**Kick-off: standard-size digital steering servo**

Our customer sells parts for radio-controlled cars and crawlers online. Its buyers want a strong steering servo that drops into the bay they already have. Most returns in this class are for stripped teeth, burnt motors, sloppy steering and torn leads, so those four matter most. We plan 20,000 a year.

**Performance at 6 V**
- 2.94 N m (30 kg cm) at stall, and 1 N m as the working torque.
- 462° a second, or 0.13 s for 60°. Commanded travel is 60° each way.
- A jammed wheel may stall it for 2 s without harm. After that it must protect itself.
- Users fit arms of 20 mm. Free play at the output: 1° at most.

**It must fit**
- A mounting opening of 41.3 × 20.7 mm, with screws and grommets on 49 × 10 mm, in 4.5 mm holes.
- Room of 27 mm below the mounting plane and 19 mm above it. The lead's exit may stand 7 mm out from the end.
- Output axis 11 mm from the bay's middle, toward the lead. Standard 25-tooth, 5.9 mm spline with an M3 arm screw.
- The receiver's 4.8 to 6 V supply, through the usual three-pin plug, whose contacts take 6 A at peak.

**Conditions**
- Dust, grit and constant shaking, 0 to 40 °C. It is sold for dry running only.
- The lead must survive a 40 N pull. Nothing may work loose in the post or on rough ground.
- Mass 95 g at most.

**Cost and making**

It will sell at about $80, so it has to leave us for $32 or less. We are a small-gear and precision metal shop with moulding. We can't grind gear teeth, and we have no hob or outside broach for the output spline.

---

### What a jammed wheel asks for

**1. Size the strength for the stall and the heat for the work.** At stall a 20 mm arm pushes with 2.94 / 0.02 = 147 N, and the shaft takes that sideways too. Work at 1 N m is about a third of this. Heights below are from the underside and x is from the body's middle, with the output at x −11.

**2. A coreless brushed motor, 17 × 18 mm, standing upright.** The opening allows a body 20.2 mm wide, which leaves about 1.5 mm of wall beside a 17 mm can. The motor has 1 ohm, and lead and bridge add 0.1, so a stall draws 6 / 1.1 = 5.45 A. That is inside the plug's 6 A and gives about 16 mN m. A brushless motor has no brushes to wear, but it needs a three-phase bridge and rotor sensing. The $32 aim speaks against it.

### 237:1 in a body 20 mm wide

**3. Four spur stages.** The motor runs at about 18,300 rpm in the train and the output at 77, so the ratio is 237. With 0.775 for friction, 16 mN m × 237 × 0.775 = 2.94 N m. Three stages would save two pieces. With the last stage at 31:14, the other two would need 10.3:1 each. A 9-tooth pinion of module 0.3 then needs a 93-tooth wheel, 27.9 mm across. At module 0.2 the pinion is 1.8 mm across, less than the pin it must run on.

**4. Two pins, with the train folded back and forth.** One pin per gear in a row would put the first gear at x 19.5, in the end wall. Instead the first and third gears share a 2 mm pin at x 0.25, and the second turns on a pin at x 9.85. The motor's shaft, at x 9.25, is almost under that pin. A 6.4 mm hood therefore carries the pin over the motor pinion, and the second wheel is a bell that reaches down round the hood.

**5. Coarse teeth where the force is.** The last mesh carries 2.94 / 0.00775 = 380 N. It has module 0.5 and a 3.5 mm face; module 0.3 would raise the tooth load per unit of section by two thirds. The other meshes have module 0.3, with wheels 0.7, 1 and 2.7 mm thick as torque grows. The gears are case-hardened 16MnCr5. The motor pinion is tempered 42CrMo4, which needs no hardening after its bore is sized.

**6. Compound gears in two pieces.** A hob can't run out against a wheel. Each pinion therefore has its teeth turned down to a stub, which is pressed into a broached wheel. The teeth carry the torque, and the press centres the wheel and holds it on.

**7. Teeth cut thin, at the price of play.** Unground teeth stray after hardening. The meshes have 0.07 mm of backlash and the last 0.06, so its centres can close by about 0.06 / (2 tan 20°) = 0.08 mm before both flanks touch. Less backlash would need ground gears, which the shop can't make. Clearance on the pins adds to the play: with 0.03 mm the output would have about 1.2° in all. The second and third gears' bores are therefore honed after pressing, to 0.01 mm of clearance.

### An output that steers and tells its angle

**8. A metal-injection-moulded output gear.** The mould forms the spline that we can't cut, and also the stop lug and the sensor's slot. We hob the teeth, tap the M3 hole, harden the gear all over and grind both journals.

**9. Two ball bearings, 14.5 mm apart, with the mesh near the middle.** The tooth force, 380 / cos 20° = 404 N, splits into about 199 and 205 N. The lower bearing is an open 5 × 13 × 4. The upper is a sealed 6 × 15 × 5, so the 5.9 mm spline passes through it. With the push of a 20 mm arm at the spline's top, it can see 199 + 147 × 21.7 / 14.5 = 419 N, and we ask a static rating of 500 N of it. A 6 × 13 × 3.5 one would see 442 N against a rating of 440.

**10. A potentiometer on the output itself.** The control loop then sees the arm's shaft and not the motor. Its slit tab is 0.03 mm wider than the slot and springs in without play. A magnetic sensor wouldn't wear, but the cost aim favours the potentiometer.

**11. A stop outside the commanded travel.** The lug runs in a track that ends about 90° each way. A stall there presses on about 5 mm² of aluminium, counting the lug's round end, with an estimated 130 MPa.

### A case that holds pins true and sheds heat

**12. An aluminium centre case with the gear deck in one piece.** The third gear loads its pin with 380 + 184 N. About half of that on a seat 2 mm wide and 2 mm deep is 70 MPa, at which warm nylon would creep. Aluminium also draws heat from the motor through paste in a 17.1 mm bore. We mill it from 6061-T6 bar. A casting would need draft: 1° over the motor bore's 15.4 mm depth is 0.27 mm a side, so it would be machined anyway, after paying for a die.

**13. A die-cast A380 cover with the mounting tabs.** Its shape has too many curves to mill at this price. One machining set-up from below cuts the seam, register, bearing seat, pin holes and threads. The sides swell slightly above the mounting plane. At the lead's end a round crown stands out of the slope, as the upper bearing's seat would break through it. The crown leaves about 0.8 mm of wall and 0.6 mm of roof there.

**14. A moulded nylon cap (PA6-GF30).** It holds no gear or bearing, so it is where the case can be cheap.

### Board and lead

**15. One board, flat under the potentiometer.** It lies against ledges in the case, pressed up by two foam pads. The controller reads the current on a shunt and holds it to 5.5 A, then to 1.85 A after 2 s of stall, and to 1.1 A above 70 °C inside. Two wires go to the motor and three to the potentiometer.

**16. A rubber strain relief with a collar outside the wall and a keeper inside.** The flat lead is bonded into it, so a pull reaches the wall before the solder.

### Making

- Centre case: milled in two set-ups.
- Gear cover: die cast, machined once, painted.
- Cap: injection moulded. Strain relief: rubber moulded.
- Output gear: metal injection moulded, hobbed, hardened, journals ground.
- Wheels and pinions: turned and hobbed; the wheels and the motor pinion's bore also broached; the second and third gears' bores honed after pressing.
- Board: four layers, machine placed. Pads and labels: die cut.
- Bought: motor, potentiometer, bearings, dowel pins, screws, lead and plug.

### Assembly and service

1. Press both pins and the lower bearing into the centre case.
2. Press the pinion on the motor, with the shaft's rear end on an anvil. Fit the motor from below with paste and two M1.6 screws.
3. Press each compound gear's pinion into its wheel. Hone the second and third gears' bores to 0.01 mm of clearance on their pins, and wash them. Drop in the first gear, second gear, output gear and third gear. The shaft is slim enough beside the wheels for each to go in alone. Grease them.
4. Press the upper bearing into the cover, and lower the cover over spline and pins.
5. From below, fit the potentiometer and its M1.6 screw. Solder the eight wires, then seat strain relief and board.
6. Glue the foam pads into the cap, and fit it with four M2 × 28 screws. All seven screws get thread lock against shaking.
7. Test travel and current, then label.

For service, the same four screws free the cap and cover, and the gears lift out in reverse order.

### Check against the brief

- **Stall torque and speed:** not shown. The sums give 2.94 N m and 462° a second at 6 V, but with nothing in hand. The gears' friction is an estimate, so both are to be tested. A winding 50 K warmer has a fifth more resistance, which leaves 2.94 × 1.1 / 1.3 = 2.5 N m; to hold 2.94 N m warm, it needs a stronger motor.
- **1 N m working torque:** met by calculation in short spells, at 1.85 A; missed if held. After many minutes the case is expected to reach 70 °C, and 1.1 A leaves about 0.6 N m. For the buyer: how long on end must it hold 1 N m? Without a limit it needs a motor that makes only (1.1 / 1.85)² = 35% of the heat at that torque, likely a brushless one, at a higher price. The model doesn't have such a motor.
- **2 s stall:** heating not shown. 30 W for 2 s into a 3 g rotor, mostly copper, is about 50 K, on top of a winding already warm from work. Its permitted temperature must be had from the motor's maker before release. The cut-back afterwards rests on the controller's firmware and is to be tested. Flank pressure in the last two meshes is an estimated 2,300 MPa, and the pin at x 0.25 bends with an estimated 870 MPa, so life under repeated stalls is to be tested. Bending at the teeth's roots has still to be worked out: the third wheel has 184 / (2.7 × 0.3) = 227 MPa before the factors for form and notch.
- **20 mm arm:** met by calculation, and to be tested. With the push at the spline's top, the upper bearing can see 419 N against the 500 N asked of it. A link fixed above the arm adds 147 / 14.5 = 10 N for each millimetre, so it may push up to 8 mm above the spline's top. Makes differ in their ratings, so the 500 N must be confirmed before the bearing is bought.
- **Free play of 1°:** not shown, and to be measured. The teeth alone give 0.75°. Clearance of 0.03 mm on the pins would add 0.45°, and the honed bores have a third of that: 0.75 + 0.45 / 3 = 0.9°. The output bearings' clearance and teeth cut a little too thin can use up the 0.1° left. These tolerances must be summed first; if they pass 1°, the bearings need less clearance, or the last mesh needs ground gears from outside.
- **Travel:** met, 60° each way inside the stops.
- **Bay:** met. The body is 40.7 × 20.2 mm with its label, 23.4 mm below the plane and 16.8 above. The strain relief stands out 5.9 mm. The 4.5 mm holes are on 49 × 10 mm, and the output is 11 mm from the middle, toward the lead.
- **Arm and plug:** met, standard spline, M3 thread and three-pin plug. The arm screw isn't in the model yet and must be added.
- **4.8 V supply:** to be tested. The 4 V regulator has only 0.8 V in hand.
- **Mass:** about 85 g, and some 5 g more for the lead and the board's parts. That is 90 g of the 95 by estimate, to be weighed.
- **Dust:** to be tested. There is a gap of about 0.25 mm round the spline, and grit can fall through it on to the upper bearing, which is sealed for that reason. The lower one is open, inside the case.
- **Lead pull, shaking and 0 to 40 °C:** to be tested. At 70 °C inside, aluminium outgrows the upper bearing by about 15 × 50 × 0.00001 = 0.0075 mm, more than its press of 0.006 mm, and the lower one fares alike. Both need a tighter seat or retaining compound.
- **Cost:** not costed, which must be done against the $32 before release. The brushed motor, potentiometer, cast cover, nylon cap and unground gears serve it; the milled case and the honing of two bores in each servo work against it.

design.py (build123d, millimetres) builds the pieces and their assembly, and ends with product, the parts list, where each made piece names the folder of its shop programs. Its other words: bodies: what moves as one, the first standing still; joins: how the copies of a body hold; joints: a tree, each at 0 in the pose drawn; couples: gears, screws, belts and cables; cables: drawn only; order: each copy with the way it comes from, and how far; show: about six seconds of the product at work; yearly: how many are made in a year; spec: the ratings, loads, sizes and flows of such a product; drives: what moves each axis. Part 1 of 2:

FILE: design.py
"""Standard-size digital steering servo: coreless motor, four steel spur stages, 25-tooth output."""

import math
from collections import namedtuple
from functools import cache

from build123d import *


BASE = (Align.CENTER, Align.CENTER, Align.MIN)
HUNG = (Align.CENTER, Align.CENTER, Align.MAX)
OVER = Location((0, 0, 0), (180, 0, 0))
LEAD_IN = 0.3

# Case: its three layers share one origin, under the middle of the cap
CASE_L, CASE_W, CASE_R = 40.6, 20.2, 1.2
CAP_TOP, SEAM, ROOF, TOP, SEAM_GROOVE = 4, 25.2, 36.2, 36.4, 0.3
SCREW_PITCH = (35.5, 15.4)
SCREW_D, SCREW_L, SCREW_HEAD_D, SCREW_HEAD_H = 2, 28, 3.5, 1.3
SCREW_SEAT = 1.4
SCREW_CLEAR, SCREW_THREAD, SCREW_TAP_DRILL, SCREW_DRILLED = 2.4, 4.9, 1.6, 6.1

# Gear train, 237 : 1, greased on its meshes and pins. The pinions' tips are turned down to lands of 0.4 module.
# The last two meshes bear 2300 MPa on their flanks at stall and 1350 at 1 N m
Teeth = namedtuple("Teeth", "module count shift tip_d backlash")
# Teeth are hobbed thin at the pitch circle, to run free unground; a mesh's backlash is its pinion's and its wheel's together.
# The wheels give most of it, so the pinions keep their lands, and the output mesh has the least, as its play shows at the arm
PINION_THIN, WHEEL_THIN, OUTPUT_THIN = 0.02, 0.05, 0.04
MOTOR_PINION, FIRST_WHEEL = Teeth(0.3, 9, 0.5, 3.5, PINION_THIN), Teeth(0.3, 51, -0.5, 15.6, WHEEL_THIN)
FIRST_PINION, SECOND_WHEEL = Teeth(0.3, 11, 0.5, 4.1, PINION_THIN), Teeth(0.3, 53, -0.5, 16.2, WHEEL_THIN)
SECOND_PINION, THIRD_WHEEL = Teeth(0.3, 13, 0.5, 4.75, PINION_THIN), Teeth(0.3, 51, -0.5, 15.6, WHEEL_THIN)
THIRD_PINION, OUTPUT_WHEEL = Teeth(0.5, 14, 0.4, 8.4, PINION_THIN), Teeth(0.5, 31, -0.4, 16.1, OUTPUT_THIN)
PRESSURE_ANGLE = 20


def pitch_r(teeth):
    return teeth.module * teeth.count / 2


def tip_r(teeth):
    return teeth.tip_d / 2


def root_r(teeth):
    return pitch_r(teeth) - teeth.module * (1.25 - teeth.shift)


OUT_X = -11
CENTRE_X = OUT_X + pitch_r(OUTPUT_WHEEL) + pitch_r(THIRD_PINION)
OUTER_X = CENTRE_X + pitch_r(THIRD_WHEEL) + pitch_r(SECOND_PINION)
MOTOR_X = CENTRE_X + pitch_r(FIRST_WHEEL) + pitch_r(MOTOR_PINION)
TRAVEL = 60  # commanded, each way

# Compound gears: each pinion's teeth are turned down to a soft stub, which is pressed through its hard wheel
PIN_D, PIN_PLAY, CENTRE_PIN_L, OUTER_PIN_L, PIN_ROOM = 2, 0.03, 14, 10, 0.2
HONED_PLAY = 0.01  # the second and third gears' bores are honed after pressing, as their play shows at the arm
STUB_PRESS, STUB_LEAD, MOUTH_ANGLE, BORE_LEAD, END_PLAY = 0.01, 0.15, 118, 0.1, 0.05
Pinion = namedtuple("Pinion", "teeth length stub_d stub_l pilot_d play")  # the wheel's inner teeth end at pilot_d, clear of the hob's root fillets
FIRST = Pinion(FIRST_PINION, 2.05, 3.8, 0.7, 3.3, PIN_PLAY)
SECOND = Pinion(SECOND_PINION, 5.8, 4.4, 1.35, 3.8, HONED_PLAY)
THIRD = Pinion(THIRD_PINION, 6.45, 7.7, 2.8, 6.7, HONED_PLAY)
FIRST_WHEEL_T, SECOND_WHEEL_T, THIRD_WHEEL_T = 0.7, 1, 2.7
DRUM_D, DRUM_BORE, DRUM_H, DRUM_WEB = 10, 7.5, 4.65, 1.25
MOTOR_PINION_L, MOTOR_PINION_Z, PINION_PRESS = 2, 20.8, 0.015

# Ball bearings: static ratings 500 (to be confirmed for the make) and 430 N. A stall loads them with 199 and 205 N, and on a 20 mm arm with 420 and 280 at most
Bearing = namedtuple("Bearing", "bore outside width")
UPPER, LOWER = Bearing(6, 15, 5), Bearing(5, 13, 4)  # ISO 619/6 and 619/5
UPPER_Z, LOWER_Z, RING_PRESS, RING_PLAY, OUTPUT_PLAY = 30.5, 16.5, 0.006, 0.006, 0.1
SEAT_TOP, LOWER_TOP = UPPER_Z + UPPER.width, LOWER_Z + LOWER.width
RELIEF_D, RELIEF_H = 11, 0.1  # each seat's shoulder bears on the outer ring alone

# Output gear, with z = 0 on its lower end; the spline is the 25T servo standard, with an M3 arm screw
SPLINE_TEETH, SPLINE_D, SPLINE_ROOT, SPLINE_LAND, SPLINE_L, SPLINE_TOP, SPLINE_LEAD = 25, 5.9, 5.25, 0.12, 4.2, 40.2, 0.5
ARM_SCREW_D, ARM_MOUTH_D, ARM_TAP_DRILL, ARM_THREAD, ARM_DRILLED = 3, 3.6, 2.5, 6, 7.2
CORE_D, CORE_DEPTH, GEAR_DRAFT, SHANK_ROOT = 2.2, 14, 0.6, 0.15  # the shaft is cored, for an even wall
OUTPUT_WHEEL_Z, OUTPUT_WHEEL_T, TOOTH_LEAD = 23.9, 3.5, 0.15
UPPER_SHANK_D, LOWER_SHANK_D = 6.6, 6.2  # the third and the first wheel pass them, so each gear drops in by itself
SLOT_W, SLOT_L, SLOT_H, SLOT_LEAD = 1.5, 3.5, 2.2, 0.15  # drives the potentiometer
STOP_W, STOP_H, STOP_R, STOP_PLAY = 2.5, 2.5, 4.8, 0.2  # a lug on shank and wheel, which a stall presses on 5 mm2 of the deck, with 130 MPa
STOP_ANGLE = 90  # each way from neutral
WHEEL_TOP = OUTPUT_WHEEL_Z + OUTPUT_WHEEL_T

# Gear cover; the mounting holes and their pitch are those of the standard-size servo bay
COVER_W, COVER_DRAFT, BOW_R, TAIL_R, CHEEK_R, EDGE_R = 20, 2, 50, 2.2, 3.1, 1.5
BULGE_X, BULGE_R, BULGE_BLEND = -1, 10.6, 5
CREST_X, CREST_R, SLOPE = -16.2, 2, 45
STEP_X, STEP_LEAN, STEP_R = 11, 25, 1.2
CHEEK_ROOT, CHEEK_TOP, CHEEK_ROUND, FACET_X, FACET_SLOPE = 8, 35.6, 2.3, 13.3, 19
FIELD_TOP, FIELD_SLOPE, FIELD_R = 34.8, 10, 0.9
TAB_Z, TAB_T, TAB_L, TAB_W, TAB_R, TAB_BLEND, TAB_HEEL = 23.4, 3.6, 54.5, 19, 1.8, 1.4, 0.8
MOUNT_PITCH, MOUNT_D, MOUNT_SLOT = (49, 10), 4.5, 3
PAD_R, PAD_L, PAD_W, PAD_DRAFT, SHAFT_HOLE = 4.7, 17.2, 13.2, 15, 6.4
PIP, PIP_PITCH = 1.1, (3.1, 12.2)
CROWN_R, CROWN_EDGE, CROWN_SUNK = 8.5, 0.6, 0.05  # round the upper bearing's seat, which would break through the slope
LABEL_X, LABEL_L, LABEL_W, LABEL_R, LABEL_T, LABEL_ROOM = 0.5, 15.8, 11.4, 0.8, 0.1, 0.2
SERIAL_W, SERIAL_H, SERIAL_Z = 10.5, 7, 8
ROOM_R, ROOM_END, CORE_DRAFT, CORE_R, BOSS_BLEND = 8.4, 10.3, 3, 0.8, 0.5
BOSS_Z, SPINE_W = 30.7, 4.6  # the face round the upper bearing, and the rib that holds the pins
CEILING = ((-20, 28.2), (-17.6, BOSS_Z), (-2.3, BOSS_Z), (-1.7, 34.4), (9.3, 34.4), (11.3, 32.7), (20, 31.3))
LIP_L, LIP_W, LIP_H, LIP_PLAY, LIP_LEAD = 39.8, 17.8, 0.8, 0.05, 0.15  # the register that the centre case's lip enters
REAM_LEAD, PIN_DRILL, PIN_LEAD, COVER_PIN_PLAY = 0.5, 1.9, 0.1, 0.02
BOW_X = BOW_R - CASE_L / 2
CHEEK_Y = COVER_W / 2 - CHEEK_R
CHEEK_X = math.sqrt((BOW_R - CHEEK_R) ** 2 - CHEEK_Y**2) - BOW_X

# Centre case, with the gear deck in one piece. Its gear side
DECK_Z, WELL_Z, TRAY_Z, WHEEL_ROOM, SHANK_HOLE = 19.4, 21.6, 23.7, 0.2, 7.2
PIN_BOSS_D, PIN_BOSS_Z, PIN_SUNK = 3.6, 21.8, 2
HOOD_D, HOOD_TOP, CHAMBER_D, CHAMBER_TOP = 6.4, SEAM + LIP_H, 4.2, 23
MOTOR_SCREW_Z, MOTOR_SCREW_ROOM, MOTOR_SCREW_CLEAR, NOSE_PLAY = 21.2, 3.5, 1.9, 0.02
STOP_FLOOR = OUTPUT_WHEEL_Z - STOP_H - STOP_PLAY
WELLS = [(x, tip_r(wheel) + WHEEL_ROOM, floor) for x, wheel, floor in ((OUT_X, OUTPUT_WHEEL, TRAY_Z), (CENTRE_X, FIRST_WHEEL, WELL_Z), (OUTER_X, SECOND_WHEEL, WELL_Z))]
FIRST_Z = PIN_BOSS_Z + END_PLAY
SECOND_Z = HOOD_TOP + END_PLAY
THIRD_Z = FIRST_Z + FIRST.length + END_PLAY
THIRD_TOP = THIRD_Z + THIRD.length
CENTRE_PIN_Z, OUTER_PIN_Z = PIN_BOSS_Z - PIN_SUNK, HOOD_TOP - PIN_SUNK
COVER_SEATS = [  # x, thrust face and floor
    (CENTRE_X, THIRD_TOP + END_PLAY, CENTRE_PIN_Z + CENTRE_PIN_L + PIN_ROOM),
    (OUTER_X, SECOND_Z + SECOND.length + END_PLAY, OUTER_PIN_Z + OUTER_PIN_L + PIN_ROOM),
]

# Its cap side; the motor's bore is filled with heat-conducting paste, so the case cools the can all round
CASE_END, MOTOR_BORE, BAY_END, BAY_W, BAY_NOSE_W, BAY_R, BAY_TOP = 1.4, 17.1, -0.5, 17.1, 7.2, 3, 15.5
KEEPER_ROOM_L, KEEPER_ROOM_W, RECESS_R = 5, 10.6, 1.5

# Bottom cap
CAP_DRAFT, CAP_EDGE, HEAD_ROOM_R = 1, 0.3, 1.9
CAP_FLOOR, CAP_WALL, HEAD_WALL, CAP_FILLET, ROOT_R = 1.1, 1.1, 0.7, 0.5, 0.2
PEG_X, PEG_PLAY, PEG_H, PEG_LEAD, PEG_HOLE, PEG_WEB = 1.7, 0.2, 1.5, 0.5, 2.5, 0.9
PEGS = [(PEG_X, side * SCREW_PITCH[1] / 2) for side in (-1, 1)]
FOAM_X, FOAM_Y, FOAM_L, FOAM_W, FOAM_T, FOAM_R = -7.5, 7.3, 7, 3, 3, 0.5  # under the case's ledges and clear of the parts
SHELF_Z = 1.9  # the pads stand on it, squeezed by 30%

# Strain relief, with x = 0 on the case's end wall
CABLE_Z, WIRE_D = 5.8, 1.5
NOTCH_W, NOTCH_R = 6.2, 1
NOTCH_H = 2 * (CABLE_Z - CAP_TOP)
NECK_SQUEEZE = (0.2, 0.4)  # case and cap squeeze the rubber on the ribbon, by 11% and 16%
GRIP_SQUEEZE = 0.25  # in collar, neck and keeper the slot is that much under the ribbon's size
FLANGE_W, FLANGE_H, FLANGE_T, KEEPER_T = 7.4, 4.6, 1.6, 1
BOOT_L, BOOT_ROOT, BOOT_TIP = 4.3, (6.4, 3.6), (5.8, 2.8)

# Coreless motor 1718, with z = 0 on its front face
MOTOR_D, MOTOR_L, MOTOR_NOSE_D, MOTOR_NOSE_H, MOTOR_SHAFT_D = 17, 18, 6, 1, 1.5
MOTOR_SCREW_PITCH, MOTOR_THREAD, MOTOR_TAG, MOTOR_TAG_L = 11, 2.6, (-8.6, 4.2, -17.1), 2
SMALL_D, SMALL_TAP_DRILL, SMALL_HEAD_D, SMALL_HEAD_H = 1.6, 1.25, 3.2, 1.3  # ISO 7045 M1.6
MOTOR_SCREW_L, POT_SCREW_L, POT_DRILLED = 4, 3, 3.6
NOSE_TOP = DECK_Z + MOTOR_NOSE_H + 0.2

# Potentiometer, with z = 0 on the face of its ear
POT_D, POT_H, POT_RIM_H, POT_PLAY, POT_SHAFT_D, POT_SHAFT_TOP, POT_TAB_L = 12.9, 4.5, 0.3, 0.1, 2.5, 2.9, 2.1
POT_SUNK = LOWER_Z - BAY_TOP - POT_PLAY
POT_TAB_SPRING, POT_SLIT_W, POT_SLIT_L = 0.03, 0.4, 4  # the slit tab springs in its slot, so the feedback has no play
EAR_R, EAR_ANGLE, EAR_W, EAR_T = 8.4, 25, 3.6, 0.8
POT_TAG_X, POT_TAG_PITCH, POT_TAG_H = 4.2, 1.7, 2
EAR = Vector(EAR_R, 0).rotate(Axis.Z, EAR_ANGLE)

# Control board: it lies flush in a recess of the centre case, on a ledge along each side
BOARD_START, BOARD_W, BOARD_T, BOARD_PLAY, BOARD_Z = -17.6, 17.9, 1, 0.15, CAP_TOP
BOARD_TOP = BOARD_Z + BOARD_T
LEAD_PADS = [(-13.4, y) for y in (-2.3, 0, 2.3)]  # signal, plus, ground
MOTOR_PADS = [(-2.5, y) for y in (-MOTOR_TAG[1], MOTOR_TAG[1])]
POT_PADS = [(-3.1, k * POT_TAG_PITCH) for k in (1, 0, -1)]  # 4 V, wiper, ground
MOTOR_WIRE_D, POT_WIRE_D, LOOP_R = 1, 0.8, 2.8

# Plug: JR type, three sockets at 2.54 for 0.64 square pins; its mouth points to +x
PLUG_L, PLUG_T, PLUG_H, PLUG_PITCH, PLUG_KEY = 13, 2.6, 7.9, 2.54, 0.4
PLUG_COLLAR, PLUG_LATCH, PLUG_PROUD, PLUG_MOUTH, PLUG_WALL = 4, 5, 0.4, 1, 0.8
CONTACT, CONTACT_L, CONTACT_BOX, HEADER_PIN = 1.7, 11, 5.5, 0.64
PLUG_AT, PLUG_HEADING, PLUG_ROLL = (-35.4, -77.2, 4.45), -46, -12

RIBBON = [
    (-30.7, -1.9, 6.2, 40), (-35.2, -6.9, 7, 10), (-36.9, -13.1, 7.4, 0), (-36.4, -23.3, 7.7, 0), (-34.5, -33.5, 7.8, 5),
    (-31.9, -40.7, 7.4, 12), (-26.5, -45.4, 6.6, 15), (-18.1, -46.9, 5.2, 10), (-10.8, -42.4, 4, 5), (-7.7, -34.7, 3.1, 0),
    (-10.3, -26.5, 2.7, 0), (-19.9, -22.4, 2.4, 0), (-31.6, -25.9, 2.3, 0), (-37.6, -35.6, 2.3, 0), (-37.4, -45, 2.5, -10),
    (-30.2, -52.4, 3, -8), (-18.5, -57.6, 4.2, 0), (-8.3, -55.1, 5.3, 8), (-2.7, -45.2, 5.8, 22), (-3.2, -32.6, 5.2, 18),
    (-7.9, -22.2, 4, 8), (-16.9, -19, 3, 0), (-27.6, -21.3, 2.4, 0), (-36.7, -27.8, 2.3, 0), (-42.3, -38.1, 2.3, 0),
    (-42.9, -52.3, 2.5, 0), (-40.7, -65.5, 3.3, 5),
]


def tan(degrees):
    return math.tan(math.radians(degrees))


def corners():
    """The four case screws' places."""
    return [(sx * SCREW_PITCH[0] / 2, sy * SCREW_PITCH[1] / 2) for sx in (-1, 1) for sy in (-1, 1)]


def turned(profile):
    """A solid of revolution about z, from its (radius, z) corners."""
    with BuildPart() as blank:
        with BuildSketch(Plane.XZ):
            Polygon(*profile, align=None)
        revolve(axis=Axis.Z)
    return blank.part


# ---------------------------------------------------------------- gear cover


def cover_plan(inset=0.0, bulge=True):
    """The cover's outline at the tabs' underside: bowed ends, and a swelling over the middle gears."""
    with BuildSketch(Plane.XY.offset(TAB_Z)) as plan:
        Rectangle(2 * CASE_L, COVER_W - 2 * inset)
        for side in (1, -1):
            with Locations((side * BOW_X, 0)):
                Circle(BOW_R - inset, mode=Mode.INTERSECT)
        fillet([v for v in plan.vertices() if v.X < 0 and abs(v.Y) > 1], TAIL_R - inset)
        fillet([v for v in plan.vertices() if v.X > 0 and abs(v.Y) > 1], CHEEK_R - inset)
        if bulge:
            with Locations((BULGE_X, 0)):
                Circle(BULGE_R)
            fillet([v for v in plan.vertices() if abs(v.X - BULGE_X) < BULGE_R / 2 and abs(v.Y) > 1], BULGE_BLEND)
    return plan.sketch


def cover_hump():
    """The high part, from the slope at the cable end to the step."""
    bow = Axis((BOW_X, 0, 0), (0, 0, 1))
    with BuildPart() as hump:
        extrude(cover_plan(), ROOF - TAB_Z, taper=COVER_DRAFT)
        with BuildSketch(Plane.XZ, mode=Mode.PRIVATE) as slope:
            Polygon((CREST_X + 1, ROOF + tan(SLOPE)), (CREST_X - 6, ROOF - 6 * tan(SLOPE)), (CREST_X - 6, ROOF + tan(SLOPE)), align=None)
        revolve(slope.sketch.rotate(bow, -20), bow, 40, mode=Mode.SUBTRACT)
        fillet(hump.faces().sort_by(Axis.Z)[-1].edges().sort_by(Axis.X)[0], CREST_R)
        walls = [edge for face in hump.faces() if 0 < face.normal_at().Z < 0.1 for edge in face.edges()]
        fillet([edge for face in hump.faces() if face.normal_at().Z > 0.3 for edge in face.edges() if edge in walls], EDGE_R)
        with BuildSketch(Plane.XZ) as step:
            Polygon((-CASE_L, 0), (STEP_X + ROOF * tan(STEP_LEAN), 0), (STEP_X, ROOF + 0.05), (-CASE_L, ROOF + 0.05), align=None)
            fillet(step.vertices().group_by(Axis.Y)[-1].sort_by(Axis.X)[-1], STEP_R)
        extrude(amount=CASE_W, both=True, mode=Mode.INTERSECT)
    return hump.part


def cover_cheeks():
    """Two rounded cheeks at the motor end, each with a sloping oval facet."""
    length = CHEEK_X - CHEEK_ROOT
    with BuildPart() as cheeks:
        with BuildSketch(Plane.XY.offset(TAB_Z)):
            with Locations((CHEEK_X - length / 2, CHEEK_Y)):
                SlotCenterToCenter(length, 2 * CHEEK_R)
        extrude(amount=CHEEK_TOP - TAB_Z, taper=COVER_DRAFT)
        fillet(cheeks.edges().group_by(Axis.Z)[-1], CHEEK_ROUND)
        split(bisect_by=Plane((FACET_X, 0, CHEEK_TOP), z_dir=(tan(FACET_SLOPE), 0, 1)), keep=Keep.BOTTOM)
        mirror(about=Plane.XZ)
    return cheeks.part


def cover_field():
    """The low field between the cheeks."""
    with BuildPart() as field:
        with BuildSketch(Plane.XY.offset(TAB_Z)):
            with Locations((-BOW_X, 0)):
                Circle(BOW_R - 0.05)
            with Locations((CASE_L / 2, 0)):
                Rectangle(CASE_L - 2 * CHEEK_ROOT, 2 * CHEEK_Y + 1, mode=Mode.INTERSECT)
        extrude(amount=ROOF - TAB_Z, taper=COVER_DRAFT)
        split(bisect_by=Plane((STEP_X, 0, FIELD_TOP), z_dir=(tan(FIELD_SLOPE), 0, 1)), keep=Keep.BOTTOM)
        fillet(field.faces().sort_by(Axis.Z)[-1].edges().sort_by(Axis.X)[-1], FIELD_R)
    return field.part


def cover_tabs():
    """Both mounting tabs, with their blends into the end walls."""
    half = [(TAB_L / 2, TAB_W / 2), (CASE_L / 2 - 1, COVER_W / 2 - 0.15), (1 - CASE_L / 2, COVER_W / 2 - 0.15), (-TAB_L / 2, TAB_W / 2)]
    with BuildPart() as tabs:
        with Locations((0, 0, TAB_Z)):
            Box(TAB_L + 4, COVER_W + 6, TAB_T, align=BASE)
        extrude(cover_plan(inset=0.1, bulge=False), TAB_T + 2, taper=COVER_DRAFT)
        fillet(next(face for face in tabs.faces() if face.inner_wires()).inner_wires()[0].edges(), TAB_BLEND)
        with BuildSketch(Plane.XY.offset(TAB_Z)) as plan:
            Polygon(*half, *[(-x, -y) for x, y in half], align=None)
            fillet([v for v in plan.vertices() if abs(v.X) > CASE_L / 2], TAB_R)
        extrude(amount=TAB_T + 3, taper=COVER_DRAFT, mode=Mode.INTERSECT)
    return tabs.part


def cover_pad():
    """The keyhole pad round the shaft and the label, and four pips beside it."""
    with BuildPart() as pad:
        with BuildSketch(Plane.XY.offset(ROOF)) as plan:
            with Locations((OUT_X, 0)):
                Circle(PAD_R)
            with Locations((LABEL_X, 0)):
                RectangleRounded(PAD_L, PAD_W, LABEL_R)
            fillet([v for v in plan.vertices() if v.X < LABEL_X and 1 < abs(v.Y) < PAD_R], LABEL_R)
            with Locations((OUT_X, 0)), GridLocations(*PIP_PITCH, 2, 2):
                RectangleRounded(PIP, PIP, PIP / 4)
        extrude(amount=TOP - ROOF)
        with BuildSketch(Plane.XY.offset(TOP)):  # the label's recess
            with Locations((LABEL_X, 0)):
                RectangleRounded(LABEL_L + 2 * LABEL_ROOM, LABEL_W + 2 * LABEL_ROOM, LABEL_R + LABEL_ROOM)
        extrude(amount=-LABEL_T, mode=Mode.SUBTRACT)
    return [lump.draft([face for face in lump.faces() if abs(face.normal_at().Z) < 0.1], Plane.XY.offset(TOP), PAD_DRAFT) for lump in pad.solids()]


def cover_crown():
    """A round crown over the upper bearing, about z; it shows only where it stands out of the slope."""
    top = ROOF - CROWN_SUNK
    rim = CROWN_R - (top - CROWN_EDGE - UPPER_Z) * tan(COVER_DRAFT)
    return turned([(0, UPPER_Z), (CROWN_R, UPPER_Z), (rim, top - CROWN_EDGE), (rim - CROWN_EDGE, top), (0, top)])


@cache
def cover_skin():
    """The cover's outside, solid."""
    with BuildPart() as skin:
        for lump in (cover_hump(), cover_cheeks(), cover_field(), cover_tabs(), cover_pad()):
            add(lump)
        with Locations((OUT_X, 0, 0)):
            add(cover_crown())
    return skin.part


def cover_underside(seam, reach=CASE_W):
    """What lies between the tabs' heels, up to that height."""
    heel = CASE_L / 2 + 0.2
    with BuildPart() as gap:
        with BuildSketch(Plane.XZ):
            Polygon((-heel - TAB_HEEL, TAB_Z), (heel + TAB_HEEL, TAB_Z), (heel, seam), (-heel, seam), align=None)
        extrude(amount=reach, both=True)
    return gap.part


def cover_spine(x, face):
    """A rib from the bearing's boss to a gear pin, which hangs from the ceiling down to that face."""
    ceiling, start = max(z for _, z in CEILING), OUT_X + UPPER.outside / 2
    with BuildPart() as rib:
        with BuildSketch(Plane.XY.offset(face)):
            with Locations(((start + x) / 2, 0)):
                SlotCenterToCenter(x - start, SPINE_W)
        extrude(amount=ceiling + 0.5 - face, taper=-CORE_DRAFT)
        with Locations((0, 0, ceiling)):
            Box(2 * CASE_L, 2 * CASE_W, 1, align=BASE)
        fillet(next(face for face in rib.faces() if face.inner_wires()).inner_wires()[0].edges(), BOSS_BLEND)
    return rib.part


@cache
def cover_room(stock=0.0):
    """The gear room as it is cored, with the bearing's boss and the spine for the pins left standing."""
    with BuildPart() as room:
        with BuildSketch(Plane.XY.offset(SEAM - 1)):
            with Locations(((OUT_X + ROOM_END) / 2, 0)):
                SlotCenterToCenter(ROOM_END - OUT_X, 2 * (ROOM_R + tan(CORE_DRAFT)))
        extrude(amount=ROOF - SEAM, taper=CORE_DRAFT)
        with BuildSketch(Plane.XZ) as side:
            Polygon(*CEILING, (CEILING[-1][0], TAB_Z), (CEILING[0][0], TAB_Z), align=None)
            fillet([v for v in side.vertices() if CEILING[0][0] < v.X < CEILING[-1][0]], 1.5)
        extrude(amount=CASE_W, both=True, mode=Mode.INTERSECT)
        walls = [edge for face in room.faces() if 0 < face.normal_at().Z < 0.1 for edge in face.edges()]
        fillet([edge for face in room.faces() if face.normal_at().Z > 0.1 for edge in face.edges() if edge in walls], CORE_R)
        for x, face, _ in COVER_SEATS:
            add(cover_spine(x, face - stock), mode=Mode.SUBTRACT)
        with Locations((OUT_X, 0, 0)):  # lead-in and core of the bearing's seat
            seat = UPPER.outside / 2
            add(turned([(0, BOSS_Z - 1.5), (seat + 0.25, BOSS_Z - 1.5), (seat + 0.2, BOSS_Z), (seat - 0.3, BOSS_Z + 0.7), (seat - 0.5, SEAT_TOP - 0.3), (0, SEAT_TOP - 0.3)]))
    return room.part


def make_gear_cover():
    with BuildPart() as cover:
        add(cover_skin())
        add(cover_underside(SEAM), mode=Mode.SUBTRACT)
        add(cover_room(), mode=Mode.SUBTRACT)
        with BuildSketch(Plane.XY.offset(SEAM)):  # register for the centre case's lip
            SlotOverall(LIP_L, LIP_W)
        extrude(amount=LIP_H + LIP_LEAD, mode=Mode.SUBTRACT)
        with BuildSketch(Plane.XY.offset(TAB_Z)):  # keyholes for the mounting grommets
            with GridLocations(*MOUNT_PITCH, 2, 2):
                Circle(MOUNT_D / 2)
            with GridLocations(TAB_L, MOUNT_PITCH[1], 2, 2):
                Rectangle(TAB_L - MOUNT_PITCH[0], MOUNT_SLOT)
        extrude(amount=TAB_T + TAB_BLEND, mode=Mode.SUBTRACT)
        with Locations((OUT_X, 0, 0)):
            add(bearing_seat(UPPER, BOSS_Z, SHAFT_HOLE, SEAT_TOP, TOP), mode=Mode.SUBTRACT)
        for x, face, floor in COVER_SEATS:
            with Locations((x, 0, 0)):
                add(pin_seat(face, floor, PIN_D + COVER_PIN_PLAY), mode=Mode.SUBTRACT)
        with Locations(*[(x, y, 0) for x, y in corners()]):
            add(blind_hole(SEAM, SCREW_D, SCREW_THREAD, SCREW_TAP_DRILL, SCREW_DRILLED), mode=Mode.SUBTRACT)
    return cover.part


def bearing_seat(bearing, mouth, hole_d, shoulder, end):
    """A bored seat, relieved over the inner ring, and the shaft's hole above it."""
    seat, relief = (bearing.outside - RING_PRESS) / 2, shoulder + RELIEF_H
    return turned([(0, mouth), (seat, mouth), (seat, shoulder), (RELIEF_D / 2, shoulder), (RELIEF_D / 2, relief), (hole_d / 2, relief), (hole_d / 2, end), (0, end)])


def pin_seat(mouth, floor, d):
    """A blind reamed hole for a gear pin, with its lead-in, and a shoulder where the flat drill runs on past the reamer."""
    way = math.copysign(1, floor - mouth)
    end = floor + way * REAM_LEAD
    return turned([(0, mouth), (d / 2 + PIN_LEAD, mouth), (d / 2, mouth + way * PIN_LEAD), (d / 2, floor), (PIN_DRILL / 2, floor), (PIN_DRILL / 2, end), (0, end)])


# ---------------------------------------------------------------- centre case, cap


def bay_plan(width=BAY_W, radius=BAY_R, inset=0.0):
    """The room for board and potentiometer, its corners cut off round the case screws."""
    nose, half = CASE_END - CASE_L / 2, width / 2
    side = [(nose, BAY_NOSE_W / 2), (nose + half - BAY_NOSE_W / 2, half), (BAY_END, half)]
    with BuildSketch() as plan:
        Polygon(*[(x, -y) for x, y in side], *reversed(side), align=None)
        fillet(plan.vertices(), radius)
        if inset:
            offset(amount=-inset)
    return plan.sketch


def recess_plan(inset=0.0):
    return bay_plan(BOARD_W + 2 * BOARD_PLAY, RECESS_R, inset)


def keeper_plan():
    """The room for the strain relief's keeper."""
    with BuildSketch() as plan:
        with Locations((CASE_END + (KEEPER_ROOM_L - CASE_L) / 2, 0)):
            RectangleRounded(KEEPER_ROOM_L, KEEPER_ROOM_W, RECESS_R)
    return plan.sketch


def stop_track():
    """The stop lug's way in the deck; each end takes the lug's whole flank."""
    with BuildSketch() as track:
        with BuildLine():
            way = CenterArc((OUT_X, 0), STOP_R, 180 - STOP_ANGLE, 2 * STOP_ANGLE)
        SlotArc(way, STOP_W + STOP_PLAY)
        with Locations((OUT_X, 0)), PolarLocations(STOP_R / 2, 2, 180 - STOP_ANGLE, 2 * STOP_ANGLE, endpoint=True):
            SlotCenterToCenter(STOP_R, STOP_W + STOP_PLAY)
        with Locations((OUT_X, 0)):
            Circle(SHANK_HOLE / 2)
    return track.sketch


def hood_plan():
    """The hood carries the outer pin over the motor's pinion; the first wheel's well takes a bite of it."""
    with BuildSketch() as plan:
        with Locations((OUTER_X, 0)):
            Circle(HOOD_D / 2)
        with Locations((CENTRE_X, 0)):
            Circle(tip_r(FIRST_WHEEL) + WHEEL_ROOM, mode=Mode.SUBTRACT)
    return plan.sketch


def make_centre_case():
    with BuildPart() as case:
        with BuildSketch(Plane.XY.offset(CAP_TOP)):
            RectangleRounded(CASE_L, CASE_W, CASE_R)
        extrude(amount=SEAM - CAP_TOP)
        chamfer(case.edges().group_by(Axis.Z)[-1], SEAM_GROOVE)
        with BuildSketch(Plane.XY.offset(SEAM)):  # the lip lines up the cover's seats
            SlotOverall(LIP_L - LIP_PLAY, LIP_W - LIP_PLAY)
        extrude(amount=LIP_H)
        chamfer(case.edges().group_by(Axis.Z)[-1], LIP_LEAD)
        with Locations(*[(x, y, CAP_TOP) for x, y in corners()]):
            Cylinder(SCREW_CLEAR / 2, SEAM - CAP_TOP, align=BASE, mode=Mode.SUBTRACT)

        # The gear side
        for x, radius, floor in WELLS:
            with Locations((x, 0, floor)):
                Cylinder(radius, HOOD_TOP - floor, align=BASE, mode=Mode.SUBTRACT)
        extrude(Plane.XY.offset(STOP_FLOOR) * stop_track(), TRAY_Z - STOP_FLOOR, dir=(0, 0, 1), mode=Mode.SUBTRACT)
        extrude(Plane.XY.offset(WELL_Z) * hood_plan(), HOOD_TOP - WELL_Z, dir=(0, 0, 1))
        with Locations((CENTRE_X, 0, WELL_Z)):
            Cylinder(PIN_BOSS_D / 2, PIN_BOSS_Z - WELL_Z, align=BASE)
        for x, mouth in ((CENTRE_X, PIN_BOSS_Z), (OUTER_X, HOOD_TOP)):
            with Locations((x, 0, 0)):
                add(pin_seat(mouth, mouth - PIN_SUNK, PIN_D), mode=Mode.SUBTRACT)
        with Locations((MOTOR_X, 0, WELL_Z)), GridLocations(0, MOTOR_SCREW_PITCH, 1, 2):
            CounterBoreHole(MOTOR_SCREW_CLEAR / 2, MOTOR_SCREW_ROOM / 2, WELL_Z - MOTOR_SCREW_Z, WELL_Z - DECK_Z)

        # The cap side
        with Locations((MOTOR_X, 0, CAP_TOP)):
            for d, top in ((MOTOR_BORE, DECK_Z), (MOTOR_NOSE_D + NOSE_PLAY, NOSE_TOP), (CHAMBER_D, CHAMBER_TOP)):
                Cylinder(d / 2, top - CAP_TOP, align=BASE, mode=Mode.SUBTRACT)
        for x, d, mouth in ((MOTOR_X, MOTOR_BORE, CAP_TOP), (MOTOR_X, MOTOR_NOSE_D, DECK_Z), (OUT_X, LOWER.outside, BAY_TOP)):  # lead-ins
            with Locations((x, 0, mouth)):
                Cone(d / 2 + LEAD_IN, d / 2 - LEAD_IN, 2 * LEAD_IN, align=BASE, mode=Mode.SUBTRACT)
        for plan, top in ((bay_plan(), BAY_TOP), (recess_plan(), BOARD_TOP), (keeper_plan(), CAP_TOP + FLANGE_H)):
            extrude(Plane.XY.offset(CAP_TOP) * plan, top - CAP_TOP, dir=(0, 0, 1), mode=Mode.SUBTRACT)
        with Locations((OUT_X, 0, 0)):
            add(bearing_seat(LOWER, BAY_TOP, SHANK_HOLE, LOWER_TOP, TRAY_Z), mode=Mode.SUBTRACT)
        with Locations((OUT_X + EAR.X, EAR.Y, 0)):
            add(blind_hole(BAY_TOP, SMALL_D, POT_SCREW_L, SMALL_TAP_DRILL, POT_DRILLED), mode=Mode.SUBTRACT)
        with Locations(*[(x, y, 0) for x, y in PEGS]):
            add(blind_hole(CAP_TOP, SCREW_CLEAR, PEG_HOLE, SCREW_CLEAR, PEG_HOLE), mode=Mode.SUBTRACT)
        with Locations((-CASE_L / 2, 0, CAP_TOP)):  # the notch for the strain relief's neck
            Box(4 * CASE_END, NOTCH_W, NOTCH_H, align=BASE, mode=Mode.SUBTRACT)
    return case.part


def blind_hole(mouth, d, depth, drill, drilled):
    """A hole upward from that height, which ends in the drill's point."""
    step = [(drill / 2, mouth + depth), (drill / 2, mouth + drilled)] if drill < d else []
    return turned([(0, mouth), (d / 2, mouth), (d / 2, mouth + depth), *step, (0, mouth + drilled + drill / 2 / tan(59))])


def corner_plan(radius):
    """A round about each case screw, opened to the case's corner."""
    reach = 5
    with BuildSketch() as plan:
        with Locations(*[(x + math.copysign(reach, x), y + math.copysign(reach, y)) for x, y in corners()]):
            RectangleRounded(2 * (reach + radius), 2 * (reach + radius), radius)
    return plan.sketch


def cap_hollow():
    inner_y = CASE_W / 2 - CAP_WALL
    with BuildPart() as hollow:
        with BuildSketch(Plane.XY.offset(CAP_TOP)) as plan:
            Rectangle(CASE_L - 2 * CAP_WALL, 2 * inner_y)
            add(corner_plan(HEAD_ROOM_R + HEAD_WALL), mode=Mode.SUBTRACT)
            fillet([v for v in plan.vertices() if abs(v.Y) > inner_y - 0.01 or abs(v.X) > CASE_L / 2 - CAP_WALL - 0.01], CAP_FILLET)
        extrude(amount=CAP_FLOOR - CAP_TOP, taper=CAP_DRAFT)
        fillet(hollow.edges().group_by(Axis.Z)[0], CAP_EDGE)
    return hollow.part


def cap_head_rooms():
    with BuildPart() as rooms:
        extrude(corner_plan(HEAD_ROOM_R), SCREW_SEAT, taper=CAP_DRAFT)
        fillet(rooms.edges().group_by(Axis.Z)[-1], ROOT_R)
    return rooms.part


def make_bottom_cap():
    peg = (SCREW_CLEAR - PEG_PLAY) / 2
    with BuildPart() as cap:
        with BuildSketch(Plane.XY.offset(CAP_TOP)):
            RectangleRounded(CASE_L, CASE_W, CASE_R)
        extrude(amount=-CAP_TOP, taper=CAP_DRAFT)
        fillet(cap.edges().group_by(Axis.Z)[0], CAP_EDGE)
        add(cap_head_rooms(), mode=Mode.SUBTRACT)
        add(cap_hollow(), mode=Mode.SUBTRACT)
        with BuildSketch(Plane.XY.offset(CAP_TOP)):  # two posts, webbed to the walls
            with Locations(*PEGS):
                Circle(peg)
            with Locations(*[(x, y + math.copysign(CAP_WALL, y)) for x, y in PEGS]):
                Rectangle(PEG_WEB, CAP_WALL)
        extrude(amount=CAP_FLOOR - CAP_TOP, taper=-CAP_DRAFT / 2)
        with BuildSketch(Plane.XY.offset(SHELF_Z)):  # shelves for the board's pads
            with Locations((FOAM_X, 0)), GridLocations(0, 2 * FOAM_Y, 1, 2):
                RectangleRounded(FOAM_L + 2 * FOAM_R, FOAM_W + 2 * FOAM_R, FOAM_R)
        extrude(amount=CAP_FLOOR - SHELF_Z, taper=-30)
        with Locations(*[(x, y, CAP_TOP) for x, y in PEGS]):  # their pointed pegs lead the cap on to the case
            add(turned([(0, 0), (peg, 0), (peg, PEG_H - PEG_LEAD), (peg - PEG_LEAD, PEG_H), (0, PEG_H)]))
        with Locations(*corners()):
            Cylinder(SCREW_CLEAR / 2, CAP_TOP, align=BASE, mode=Mode.SUBTRACT)
    return cap.part


def ribbon_slot(start):
    """The ribbon's own size in the tail, and tight from the collar inward."""
    with BuildPart() as slot:
        for x, squeeze in ((start, 0), (-FLANGE_T - 1, 0), (-FLANGE_T, GRIP_SQUEEZE), (CASE_END + KEEPER_T, GRIP_SQUEEZE)):
            with BuildSketch(Plane.YZ.offset(x)):
                SlotOverall(3 * WIRE_D - squeeze, WIRE_D - squeeze)
        loft(ruled=True)
    return slot.part


def make_strain_relief():
    with BuildPart() as boot:
        for x, (width, height) in ((-FLANGE_T, BOOT_ROOT), (-FLANGE_T - BOOT_L, BOOT_TIP)):
            with BuildSketch(Plane.YZ.offset(x)):
                RectangleRounded(width, height, NOTCH_R)
        loft()
        with BuildSketch(Plane.YZ):
            RectangleRounded(FLANGE_W, FLANGE_H, NOTCH_R / 2)
        extrude(amount=-FLANGE_T)
        with BuildSketch(Plane.YZ):  # neck in the wall
            Rectangle(NOTCH_W + NECK_SQUEEZE[0], NOTCH_H + NECK_SQUEEZE[1])
        extrude(amount=CASE_END)
        with BuildSketch(Plane.YZ.offset(CASE_END)):  # keeper behind the wall
            RectangleRounded(FLANGE_W, FLANGE_H, NOTCH_R / 2)
        extrude(amount=KEEPER_T)
        add(ribbon_slot(-FLANGE_T - BOOT_L), mode=Mode.SUBTRACT)
    return boot.part


# ---------------------------------------------------------------- gears


def flank(teeth, outer, steps=4):
    """One involute flank of the gap that follows the tooth on +x, as (radius, degrees from the gap's middle)."""
    pressure = math.radians(PRESSURE_ANGLE)
    base = pitch_r(teeth) * math.cos(pressure)
    half_tooth = (teeth.module * (math.pi / 2 + 2 * teeth.shift * math.tan(pressure)) - teeth.backlash) / (2 * pitch_r(teeth))
    first, last = (math.sqrt(max(r / base, 1) ** 2 - 1) for r in (root_r(teeth), outer))
    rolls = [first + (last - first) * k / steps for k in range(steps + 1)]
    return [(base * math.hypot(1, t), math.degrees(math.pi / teeth.count - half_tooth - math.tan(pressure) + pressure + t - math.atan(t))) for t in rolls]


def tooth_gaps(teeth):
    """All the gaps of a gear that has a tooth on +x."""
    outer, root = tip_r(teeth) + teeth.module / 20, root_r(teeth)
    side = [Vector(r, 0).rotate(Axis.Z, angle) for r, angle in flank(teeth, outer)]
    foot = side[0].normalized() * root
    with BuildSketch() as gap:
        with BuildLine():
            if side[0].length > root + 0.001:
                Line(foot, side[0])
            Spline(*side)
            Line(side[-1], (outer + teeth.module, 0))
            mirror(about=Plane.XZ)
            ThreePointArc(foot, (root, 0), (foot.X, -foot.Y))
        make_face()
    with BuildSketch() as gaps:
        with PolarLocations(0, teeth.count, 180 / teeth.count):
            add(gap.sketch)
    return gaps.sketch


def pinion_profile(pinion):
    """A pinion's blank, with z = 0 on the end of its stub."""
    tip, stub, bore, edge = tip_r(pinion.teeth), pinion.stub_d / 2, (PIN_D + pinion.play) / 2, 0.1
    return [(bore + BORE_LEAD, 0), (stub - STUB_LEAD * tan(30), 0), (stub, STUB_LEAD), (stub, pinion.stub_l), (tip, pinion.stub_l), (tip, pinion.length - edge),
            (tip - edge, pinion.length), (bore, pinion.length), (bore, BORE_LEAD)]


def cut_pinion(pinion):
    with BuildPart() as gear:
        add(turned(pinion_profile(pinion)))
        extrude(tooth_gaps(pinion.teeth), pinion.length, dir=(0, 0, 1), mode=Mode.SUBTRACT)
    return gear.part


def stub_hole(pinion):
    """The broached hole that takes a pinion's stub: tight on the stub's tips, and clear of its roots."""
    with BuildSketch() as hole:
        Circle((pinion.stub_d - STUB_PRESS) / 2)
        add(tooth_gaps(pinion.teeth), mode=Mode.SUBTRACT)
        Circle(pinion.pilot_d / 2)
    return hole.sketch


def stub_mouth(pinion):
    """How far the countersink reaches: it points the inner teeth, which then find the stub's gaps."""
    return pinion.stub_d / 2 + BORE_LEAD / 2


def cut_wheel(teeth, thickness, pinion, height=None):
    """A wheel, with a drum if it is higher than thick; the stub enters from the top."""
    top = height or thickness
    with BuildPart() as wheel:
        with BuildSketch():
            Circle(tip_r(teeth))
            add(tooth_gaps(teeth), mode=Mode.SUBTRACT)
        extrude(amount=thickness)
        if height:
            Cylinder(DRUM_D / 2, height, align=BASE)
            chamfer(wheel.edges().group_by(Axis.Z)[-1], LEAD_IN)
            Cylinder(DRUM_BORE / 2, height - DRUM_WEB, align=BASE, mode=Mode.SUBTRACT)
        with Locations((0, 0, top)):
            CounterSinkHole(pinion.pilot_d / 2, stub_mouth(pinion), top, MOUTH_ANGLE)
        extrude(stub_hole(pinion), top, dir=(0, 0, 1), mode=Mode.SUBTRACT)
    return wheel.part


def make_first_pinion():
    return cut_pinion(FIRST)


def make_second_pinion():
    return cut_pinion(SECOND)


def make_third_pinion():
    """The pin enters from the toothed end."""
    bore = (PIN_D + THIRD.play) / 2
    with BuildPart() as gear:
        add(cut_pinion(THIRD))
        with Locations((0, 0, THIRD.length)):
            Cone(bore, bore + BORE_LEAD, BORE_LEAD, align=HUNG, mode=Mode.SUBTRACT)
    return gear.part


def make_first_wheel():
    return cut_wheel(FIRST_WHEEL, FIRST_WHEEL_T, FIRST)


def make_second_wheel():
    return cut_wheel(SECOND_WHEEL, SECOND_WHEEL_T, SECOND, DRUM_H)


def make_third_wheel():
    return cut_wheel(THIRD_WHEEL, THIRD_WHEEL_T, THIRD)


def make_motor_pinion():
    """A light press on the plain shaft, which holds ten times the motor's torque."""
    bore = (MOTOR_SHAFT_D - PINION_PRESS) / 2
    with BuildPart() as pinion:
        with BuildSketch():
            Circle(tip_r(MOTOR_PINION))
            add(tooth_gaps(MOTOR_PINION), mode=Mode.SUBTRACT)
            Circle(bore, mode=Mode.SUBTRACT)
        extrude(amount=MOTOR_PINION_L)
        Cone(bore + BORE_LEAD, bore, BORE_LEAD, align=BASE, mode=Mode.SUBTRACT)
    return pinion.part


def output_outside(stock=0.0):
    """The output gear's outside from its lower end up, as (radius, z); as moulded, journals and shoulders have stock and draft."""
    lower, upper, spline, tip = (LOWER.bore - RING_PLAY) / 2 + stock, (UPPER.bore - RING_PLAY) / 2 + stock, SPLINE_D / 2, tip_r(OUTPUT_WHEEL)
    below, above, lean = LOWER_SHANK_D / 2, UPPER_SHANK_D / 2, OUTPUT_WHEEL_T * tan(GEAR_DRAFT)
    foot, shoulder = LOWER_TOP - stock, UPPER_Z - OUTPUT_PLAY + stock
    corners = [(lower - LEAD_IN * tan(30) - stock, LOWER_Z), (lower, LOWER_Z + LEAD_IN), (lower + stock, foot), (below - lean, foot), (below, OUTPUT_WHEEL_Z - SHANK_ROOT),
               (below + SHANK_ROOT, OUTPUT_WHEEL_Z), (tip, OUTPUT_WHEEL_Z), (tip - lean, WHEEL_TOP - TOOTH_LEAD), (tip - lean - TOOTH_LEAD, WHEEL_TOP),
               (above + SHANK_ROOT, WHEEL_TOP), (above, WHEEL_TOP + SHANK_ROOT), (above - lean, shoulder), (upper + stock, shoulder), (upper, SEAT_TOP),
               (spline + lean / 2, SEAT_TOP + LEAD_IN), (spline, SPLINE_TOP - SPLINE_L), (spline, SPLINE_TOP - SPLINE_LEAD), (spline - LEAD_IN, SPLINE_TOP)]
    return [(r, z - LOWER_Z) for r, z in corners]


def spline_outline():
    """The serration's corners: a land on each tooth's tip, and one in each root."""
    pitch = 360 / SPLINE_TEETH
    tip, root = (math.degrees(SPLINE_LAND / d) for d in (SPLINE_D, SPLINE_ROOT))
    tooth = [(SPLINE_D, -tip), (SPLINE_D, tip), (SPLINE_ROOT, pitch / 2 - root), (SPLINE_ROOT, pitch / 2 + root)]
    return [tuple(Vector(d / 2, 0).rotate(Axis.Z, k * pitch + angle))[:2] for k in range(SPLINE_TEETH) for d, angle in tooth]


def output_blank(stock=0.0):
    """The output gear with all that its mould forms: spline, core, stop lug and the potentiometer's slot."""
    top = SPLINE_TOP - LOWER_Z
    core = [(ARM_MOUTH_D / 2, top), (CORE_D / 2, top - (ARM_MOUTH_D - CORE_D) / 2), (CORE_D / 2 - CORE_DEPTH * tan(GEAR_DRAFT), top - CORE_DEPTH), (0, top - CORE_DEPTH), (0, 0)]
    with BuildPart() as blank:
        add(turned(output_outside(stock) + core))
        with BuildSketch(Plane.XY.offset(OUTPUT_WHEEL_Z - LOWER_Z)):
            with Locations((-STOP_R / 2, 0)):
                SlotCenterToCenter(STOP_R, STOP_W)
        extrude(amount=-STOP_H, taper=GEAR_DRAFT)
        with BuildSketch(Plane.XY.offset(top)):
            Circle(UPPER_SHANK_D / 2)
            Polygon(*spline_outline(), align=None, mode=Mode.SUBTRACT)
        extrude(amount=-SPLINE_L, mode=Mode.SUBTRACT)
        with BuildSketch():
            SlotOverall(SLOT_L, SLOT_W)
        extrude(amount=SLOT_H, mode=Mode.SUBTRACT)
        with BuildSketch():
            SlotOverall(SLOT_L + 2 * SLOT_LEAD, SLOT_W + 2 * SLOT_LEAD)
        extrude(amount=SLOT_LEAD, taper=45, mode=Mode.SUBTRACT)
    return blank.part


def make_output_gear():
    with BuildPart() as gear:
        add(output_blank())
        extrude(Plane.XY.offset(OUTPUT_WHEEL_Z - LOWER_Z) * tooth_gaps(OUTPUT_WHEEL), OUTPUT_WHEEL_T, dir=(0, 0, 1), mode=Mode.SUBTRACT)
        with Locations(Location((0, 0, SPLINE_TOP - LOWER_Z)) * OVER):
            add(blind_hole(0, ARM_SCREW_D, ARM_THREAD, ARM_TAP_DRILL, ARM_DRILLED), mode=Mode.SUBTRACT)
    return gear.part


# ---------------------------------------------------------------- board, pads, labels


def board_outline():
    with BuildSketch() as outline:
        add(recess_plan(BOARD_PLAY))
        split(bisect_by=Plane.YZ.offset(BOARD_START))
    return outline.sketch


def make_control_board():
    with BuildPart() as board:
        extrude(board_outline(), BOARD_T)
    return board.part


def cut_sheet(length, width, radius, thickness):
    with BuildPart() as sheet:
        with BuildSketch():
            RectangleRounded(length, width, radius)
        extrude(amount=thickness)
    return sheet.part


def make_board_pad():
    return cut_sheet(FOAM_L, FOAM_W, FOAM_R, FOAM_T)


def make_top_label():
    return cut_sheet(LABEL_L, LABEL_W, LABEL_R, LABEL_T)


def make_serial_label():
    return cut_sheet(SERIAL_W, SERIAL_H, LABEL_R, LABEL_T)


# ---------------------------------------------------------------- bought parts


def make_motor():
    with BuildPart() as can:
        Cylinder(MOTOR_D / 2, MOTOR_L, align=HUNG)
        chamfer(can.edges().filter_by(GeomType.CIRCLE), LEAD_IN)
        Cylinder(MOTOR_NOSE_D / 2, MOTOR_NOSE_H, align=BASE)
        with Locations(MOTOR_TAG), Locations((0, 0), (0, -2 * MOTOR_TAG[1])):
            Box(MOTOR_TAG_L, 1.2, 0.3, align=(Align.MIN, Align.CENTER, Align.CENTER))  # solder tags
        with GridLocations(0, MOTOR_SCREW_PITCH, 1, 2):
            Cylinder(SMALL_D / 2, MOTOR_THREAD, align=HUNG, mode=Mode.SUBTRACT)
        with Locations((0, 0, MOTOR_NOSE_H)):
            Cylinder(MOTOR_SHAFT_D / 2 + 0.02, MOTOR_L + MOTOR_NOSE_H, align=HUNG, mode=Mode.SUBTRACT)
        add(turned(rotor_profile(0.2)), mode=Mode.SUBTRACT)
    return can.part


def rotor_profile(gap=0.0):
    """The self-supporting copper cup, on its commutator disc; it turns between the fixed magnet and the can."""
    outer, inner, front, rear = MOTOR_D / 2 - 1.1 + gap, MOTOR_D / 2 - 1.9 - gap, -MOTOR_THREAD - 0.8 + gap, 1.5 - MOTOR_L
    return [(0, rear - gap), (outer, rear - gap), (outer, front), (inner, front), (inner, rear + 1 + gap), (0, rear + 1 + gap)]


def make_motor_rotor():
    end = MOTOR_PINION_Z + MOTOR_PINION_L - DECK_Z
    with BuildPart() as rotor:
        with Locations((0, 0, end)):
            Cylinder(MOTOR_SHAFT_D / 2, end + MOTOR_L, align=HUNG)  # its rear end lies open, for the anvil when the pinion is pressed on
        chamfer(rotor.edges().group_by(Axis.Z)[-1], 0.15)
        add(turned(rotor_profile()))
    return rotor.part

def make_potentiometer():
    with BuildPart() as pot:
        with Locations((0, 0, POT_SUNK)):
            Cylinder(POT_D / 2, POT_H, align=HUNG)
        chamfer(pot.edges().filter_by(GeomType.CIRCLE), 0.2)
        with Locations((0, 0, POT_SUNK)):  # its rim stands behind the lower bearing's outer ring
            Cylinder(RELIEF_D / 2, POT_RIM_H, align=HUNG, mode=Mode.SUBTRACT)
        with BuildSketch():  # mounting ear
            SlotCenterPoint(EAR / 2, EAR, EAR_W)
            with Locations(EAR):
                Circle(MOTOR_SCREW_CLEAR / 2, mode=Mode.SUBTRACT)
        extrude(amount=-EAR_T)
        with Locations((-POT_TAG_X, 0, POT_SUNK - POT_H)), GridLocations(0, POT_TAG_PITCH, 1, 3):
            Box(0.3, 1, POT_TAG_H, align=HUNG)  # solder tags
        with Locations((0, 0, POT_SUNK)):
            Cylinder(POT_SHAFT_D / 2 + 0.02, POT_H - 1, align=HUNG, mode=Mode.SUBTRACT)
    return pot.part


def make_potentiometer_shaft():
    with BuildPart() as shaft:
        with Locations((0, 0, POT_SHAFT_TOP)):
            Cylinder(POT_SHAFT_D / 2, POT_SHAFT_TOP - POT_SUNK + POT_H - 1.1, align=HUNG)
            with GridLocations(0, SLOT_W + POT_TAB_SPRING + POT_SHAFT_D, 1, 2):  # two flats leave the drive tab
                Box(POT_SHAFT_D, POT_SHAFT_D, POT_TAB_L, align=HUNG, mode=Mode.SUBTRACT)
        chamfer(shaft.edges().group_by(Axis.Z)[-1].filter_by(GeomType.LINE), 0.2)
        with Locations((0, 0, POT_SHAFT_TOP)):
            Box(POT_SHAFT_D, POT_SLIT_W, POT_SLIT_L, align=HUNG, mode=Mode.SUBTRACT)
    return shaft.part


def inner_ring(bearing):
    with BuildPart() as ring:
        Cylinder(bearing.bore / 2 + (bearing.outside - bearing.bore) / 8, bearing.width, align=BASE)
        Cylinder(bearing.bore / 2, bearing.width, align=BASE, mode=Mode.SUBTRACT)
    return ring.part


def outer_ring(bearing):
    """One solid with the balls and cage, which lie a little inside the rings' faces."""
    wall = (bearing.outside - bearing.bore) / 8
    outside, race, cage = bearing.outside / 2, bearing.outside / 2 - wall, bearing.bore / 2 + wall + 0.02
    lower = [(cage, 0.2), (race, 0.2), (race, 0), (outside - 0.1, 0), (outside, 0.1)]
    return turned(lower + [(r, bearing.width - z) for r, z in reversed(lower)])


def dowel(d, length):
    with BuildPart() as pin:
        Cylinder(d / 2, length, align=BASE)
        chamfer(pin.edges().filter_by(GeomType.CIRCLE), d / 10)
    return pin.part


def pan_screw(d, length, head_d, head_h):
    with BuildPart() as screw:
        Cylinder(head_d / 2, head_h, align=BASE)
        fillet(screw.edges().group_by(Axis.Z)[-1], head_h / 2)
        Cylinder(d / 2, length, align=HUNG)
        chamfer(screw.edges().group_by(Axis.Z)[0], d / 8)
        with BuildSketch(Plane.XY.offset(head_h)):  # cross recess
            Rectangle(d, d / 4)
            Rectangle(d / 4, d)
        extrude(amount=-0.7 * head_h, mode=Mode.SUBTRACT)
    return screw.part


def make_plug_housing():
    with BuildPart() as plug:
        with BuildSketch(Plane.YZ) as section:
            Rectangle(PLUG_T, PLUG_H)
            chamfer(section.vertices().group_by(Axis.X)[0], PLUG_KEY)  # the two bevels key it in the receiver
        extrude(amount=PLUG_L)
        with Locations((0, PLUG_PROUD / 2, 0)):
            Box(PLUG_COLLAR, PLUG_T + PLUG_PROUD, PLUG_H + PLUG_PROUD, align=(Align.MIN, Align.CENTER, Align.CENTER))
        rows = [k * PLUG_PITCH for k in (-1, 0, 1)]
        with Locations(*[(PLUG_COLLAR, PLUG_T / 2, z) for z in rows]):  # latches over the contacts
            Box(PLUG_LATCH, PLUG_PROUD, CONTACT, align=(Align.MIN, Align.MIN, Align.CENTER))
        with Locations(*[(PLUG_COLLAR + 2, -PLUG_T / 2, z) for z in rows]):  # windows
            Box(2, PLUG_T / 2, PLUG_MOUTH, align=(Align.MIN, Align.MIN, Align.CENTER), mode=Mode.SUBTRACT)
        with Locations(*[(0, 0, z) for z in rows]):
            Box(PLUG_L - PLUG_WALL, CONTACT, CONTACT, align=(Align.MIN, Align.CENTER, Align.CENTER), mode=Mode.SUBTRACT)
            Box(PLUG_L, PLUG_MOUTH, PLUG_MOUTH, align=(Align.MIN, Align.CENTER, Align.CENTER), mode=Mode.SUBTRACT)
        with BuildSketch(Plane.YZ.offset(PLUG_L)):
            with GridLocations(0, PLUG_PITCH, 1, 3):
                Rectangle(PLUG_MOUTH + 2 * LEAD_IN, PLUG_MOUTH + 2 * LEAD_IN)
        extrude(amount=-LEAD_IN, taper=45, mode=Mode.SUBTRACT)
    return plug.part


def make_plug_contact():
    """A socket box in front and a crimp barrel behind, with x = 0 at its rear."""
    with BuildPart() as contact:
        with BuildSketch(Plane.YZ):
            Circle(CONTACT / 2)
            Circle(WIRE_D / 2 - 0.1, mode=Mode.SUBTRACT)
        extrude(amount=CONTACT_L - CONTACT_BOX)
        with BuildSketch(Plane.YZ.offset(CONTACT_L)):
            Rectangle(CONTACT, CONTACT)
            Rectangle(HEADER_PIN, HEADER_PIN, mode=Mode.SUBTRACT)
        extrude(amount=-CONTACT_BOX)
    return contact.part


# ---------------------------------------------------------------- places


def meshed(gear, angle, mate, toward):
    """The turn at which the mate, lying toward 0 or 180 degrees from the gear, has a gap on the gear's tooth."""
    return toward + 180 + 180 / mate.count - (angle - toward) * gear.count / mate.count


THIRD_TURN = meshed(OUTPUT_WHEEL, 0, THIRD_PINION, 0)
SECOND_TURN = meshed(THIRD_WHEEL, THIRD_TURN, SECOND_PINION, 0)
FIRST_TURN = meshed(SECOND_WHEEL, SECOND_TURN, FIRST_PINION, 180)
MOTOR_TURN = meshed(FIRST_WHEEL, FIRST_TURN, MOTOR_PINION, 0)
PLUG = Location(PLUG_AT, PLUG_HEADING) * Rot(X=PLUG_ROLL)
CONTACT_X = PLUG_L - PLUG_WALL - CONTACT_L


def lead_wire(row):
    """One wire of the ribbon (1 signal, 0 plus, -1 ground), from its pad to its contact."""
    wall, heading = -CASE_L / 2, (PLUG * Pos(1, 0, 0)).position - PLUG.position
    mouth = wall - FLANGE_T - BOOT_L
    inside = [((*LEAD_PADS[1 - row], BOARD_TOP), (-0.8, 0, 0.6)), ((wall + CASE_END + KEEPER_T, -row * WIRE_D, CABLE_Z), (-1, 0, 0)), ((mouth, -row * WIRE_D, CABLE_Z), (-1, 0, 0))]
    middle = [Vector(mouth, 0, CABLE_Z), *(Vector(place[:3]) for place in RIBBON), PLUG.position - heading * 4]
    lying = []
    for before, here, after, (*_, lean) in zip(middle, middle[1:], middle[2:], RIBBON):
        way = ((here - before).normalized() + (after - here).normalized()).normalized()
        left = Vector(0, 0, 1).cross(way).normalized()
        across = way.cross(left) * math.cos(math.radians(lean)) + left * math.sin(math.radians(lean))
        lying.append((here + across * (row * WIRE_D), way))
    ends = [((PLUG * Pos(x, 0, row * PLUG_PITCH)).position, heading) for x in (-0.5, CONTACT_X)]
    return [["case", list(point), list(way)] for point, way in inside + lying + ends]


def motor_wire(side):
    x, y = MOTOR_PADS[side > 0]
    return [["case", [MOTOR_X + MOTOR_TAG[0], y, DECK_Z + MOTOR_TAG[2]], [-1, 0, 0]], ["case", [x, y, BOARD_Z], [-0.6, 0, 0.8]]]


def pot_wire(k):
    """Long enough to let the board out of the case to be soldered."""
    (pad_x, y), x, z = POT_PADS[k], OUT_X - POT_TAG_X, BAY_TOP + POT_SUNK - POT_H - POT_TAG_H
    return [["case", [x, y, z], [0.7, 0, -0.7]], ["case", [x + LOOP_R, y, z - 1.2], [1, 0, 0]], ["case", [pad_x - LOOP_R, y, z], [1, 0, 0]],
            ["case", [pad_x, y, z - LOOP_R], [0, 0, -1]], ["case", [pad_x, y, BOARD_TOP], [0, 0, -1]]]


if __name__ == "__main__":
    case_screw = pan_screw(SCREW_D, SCREW_L, SCREW_HEAD_D, SCREW_HEAD_H)
    motor_screw = pan_screw(SMALL_D, MOTOR_SCREW_L, SMALL_HEAD_D, SMALL_HEAD_H)
    board_pad, contact = make_board_pad(), make_plug_contact()
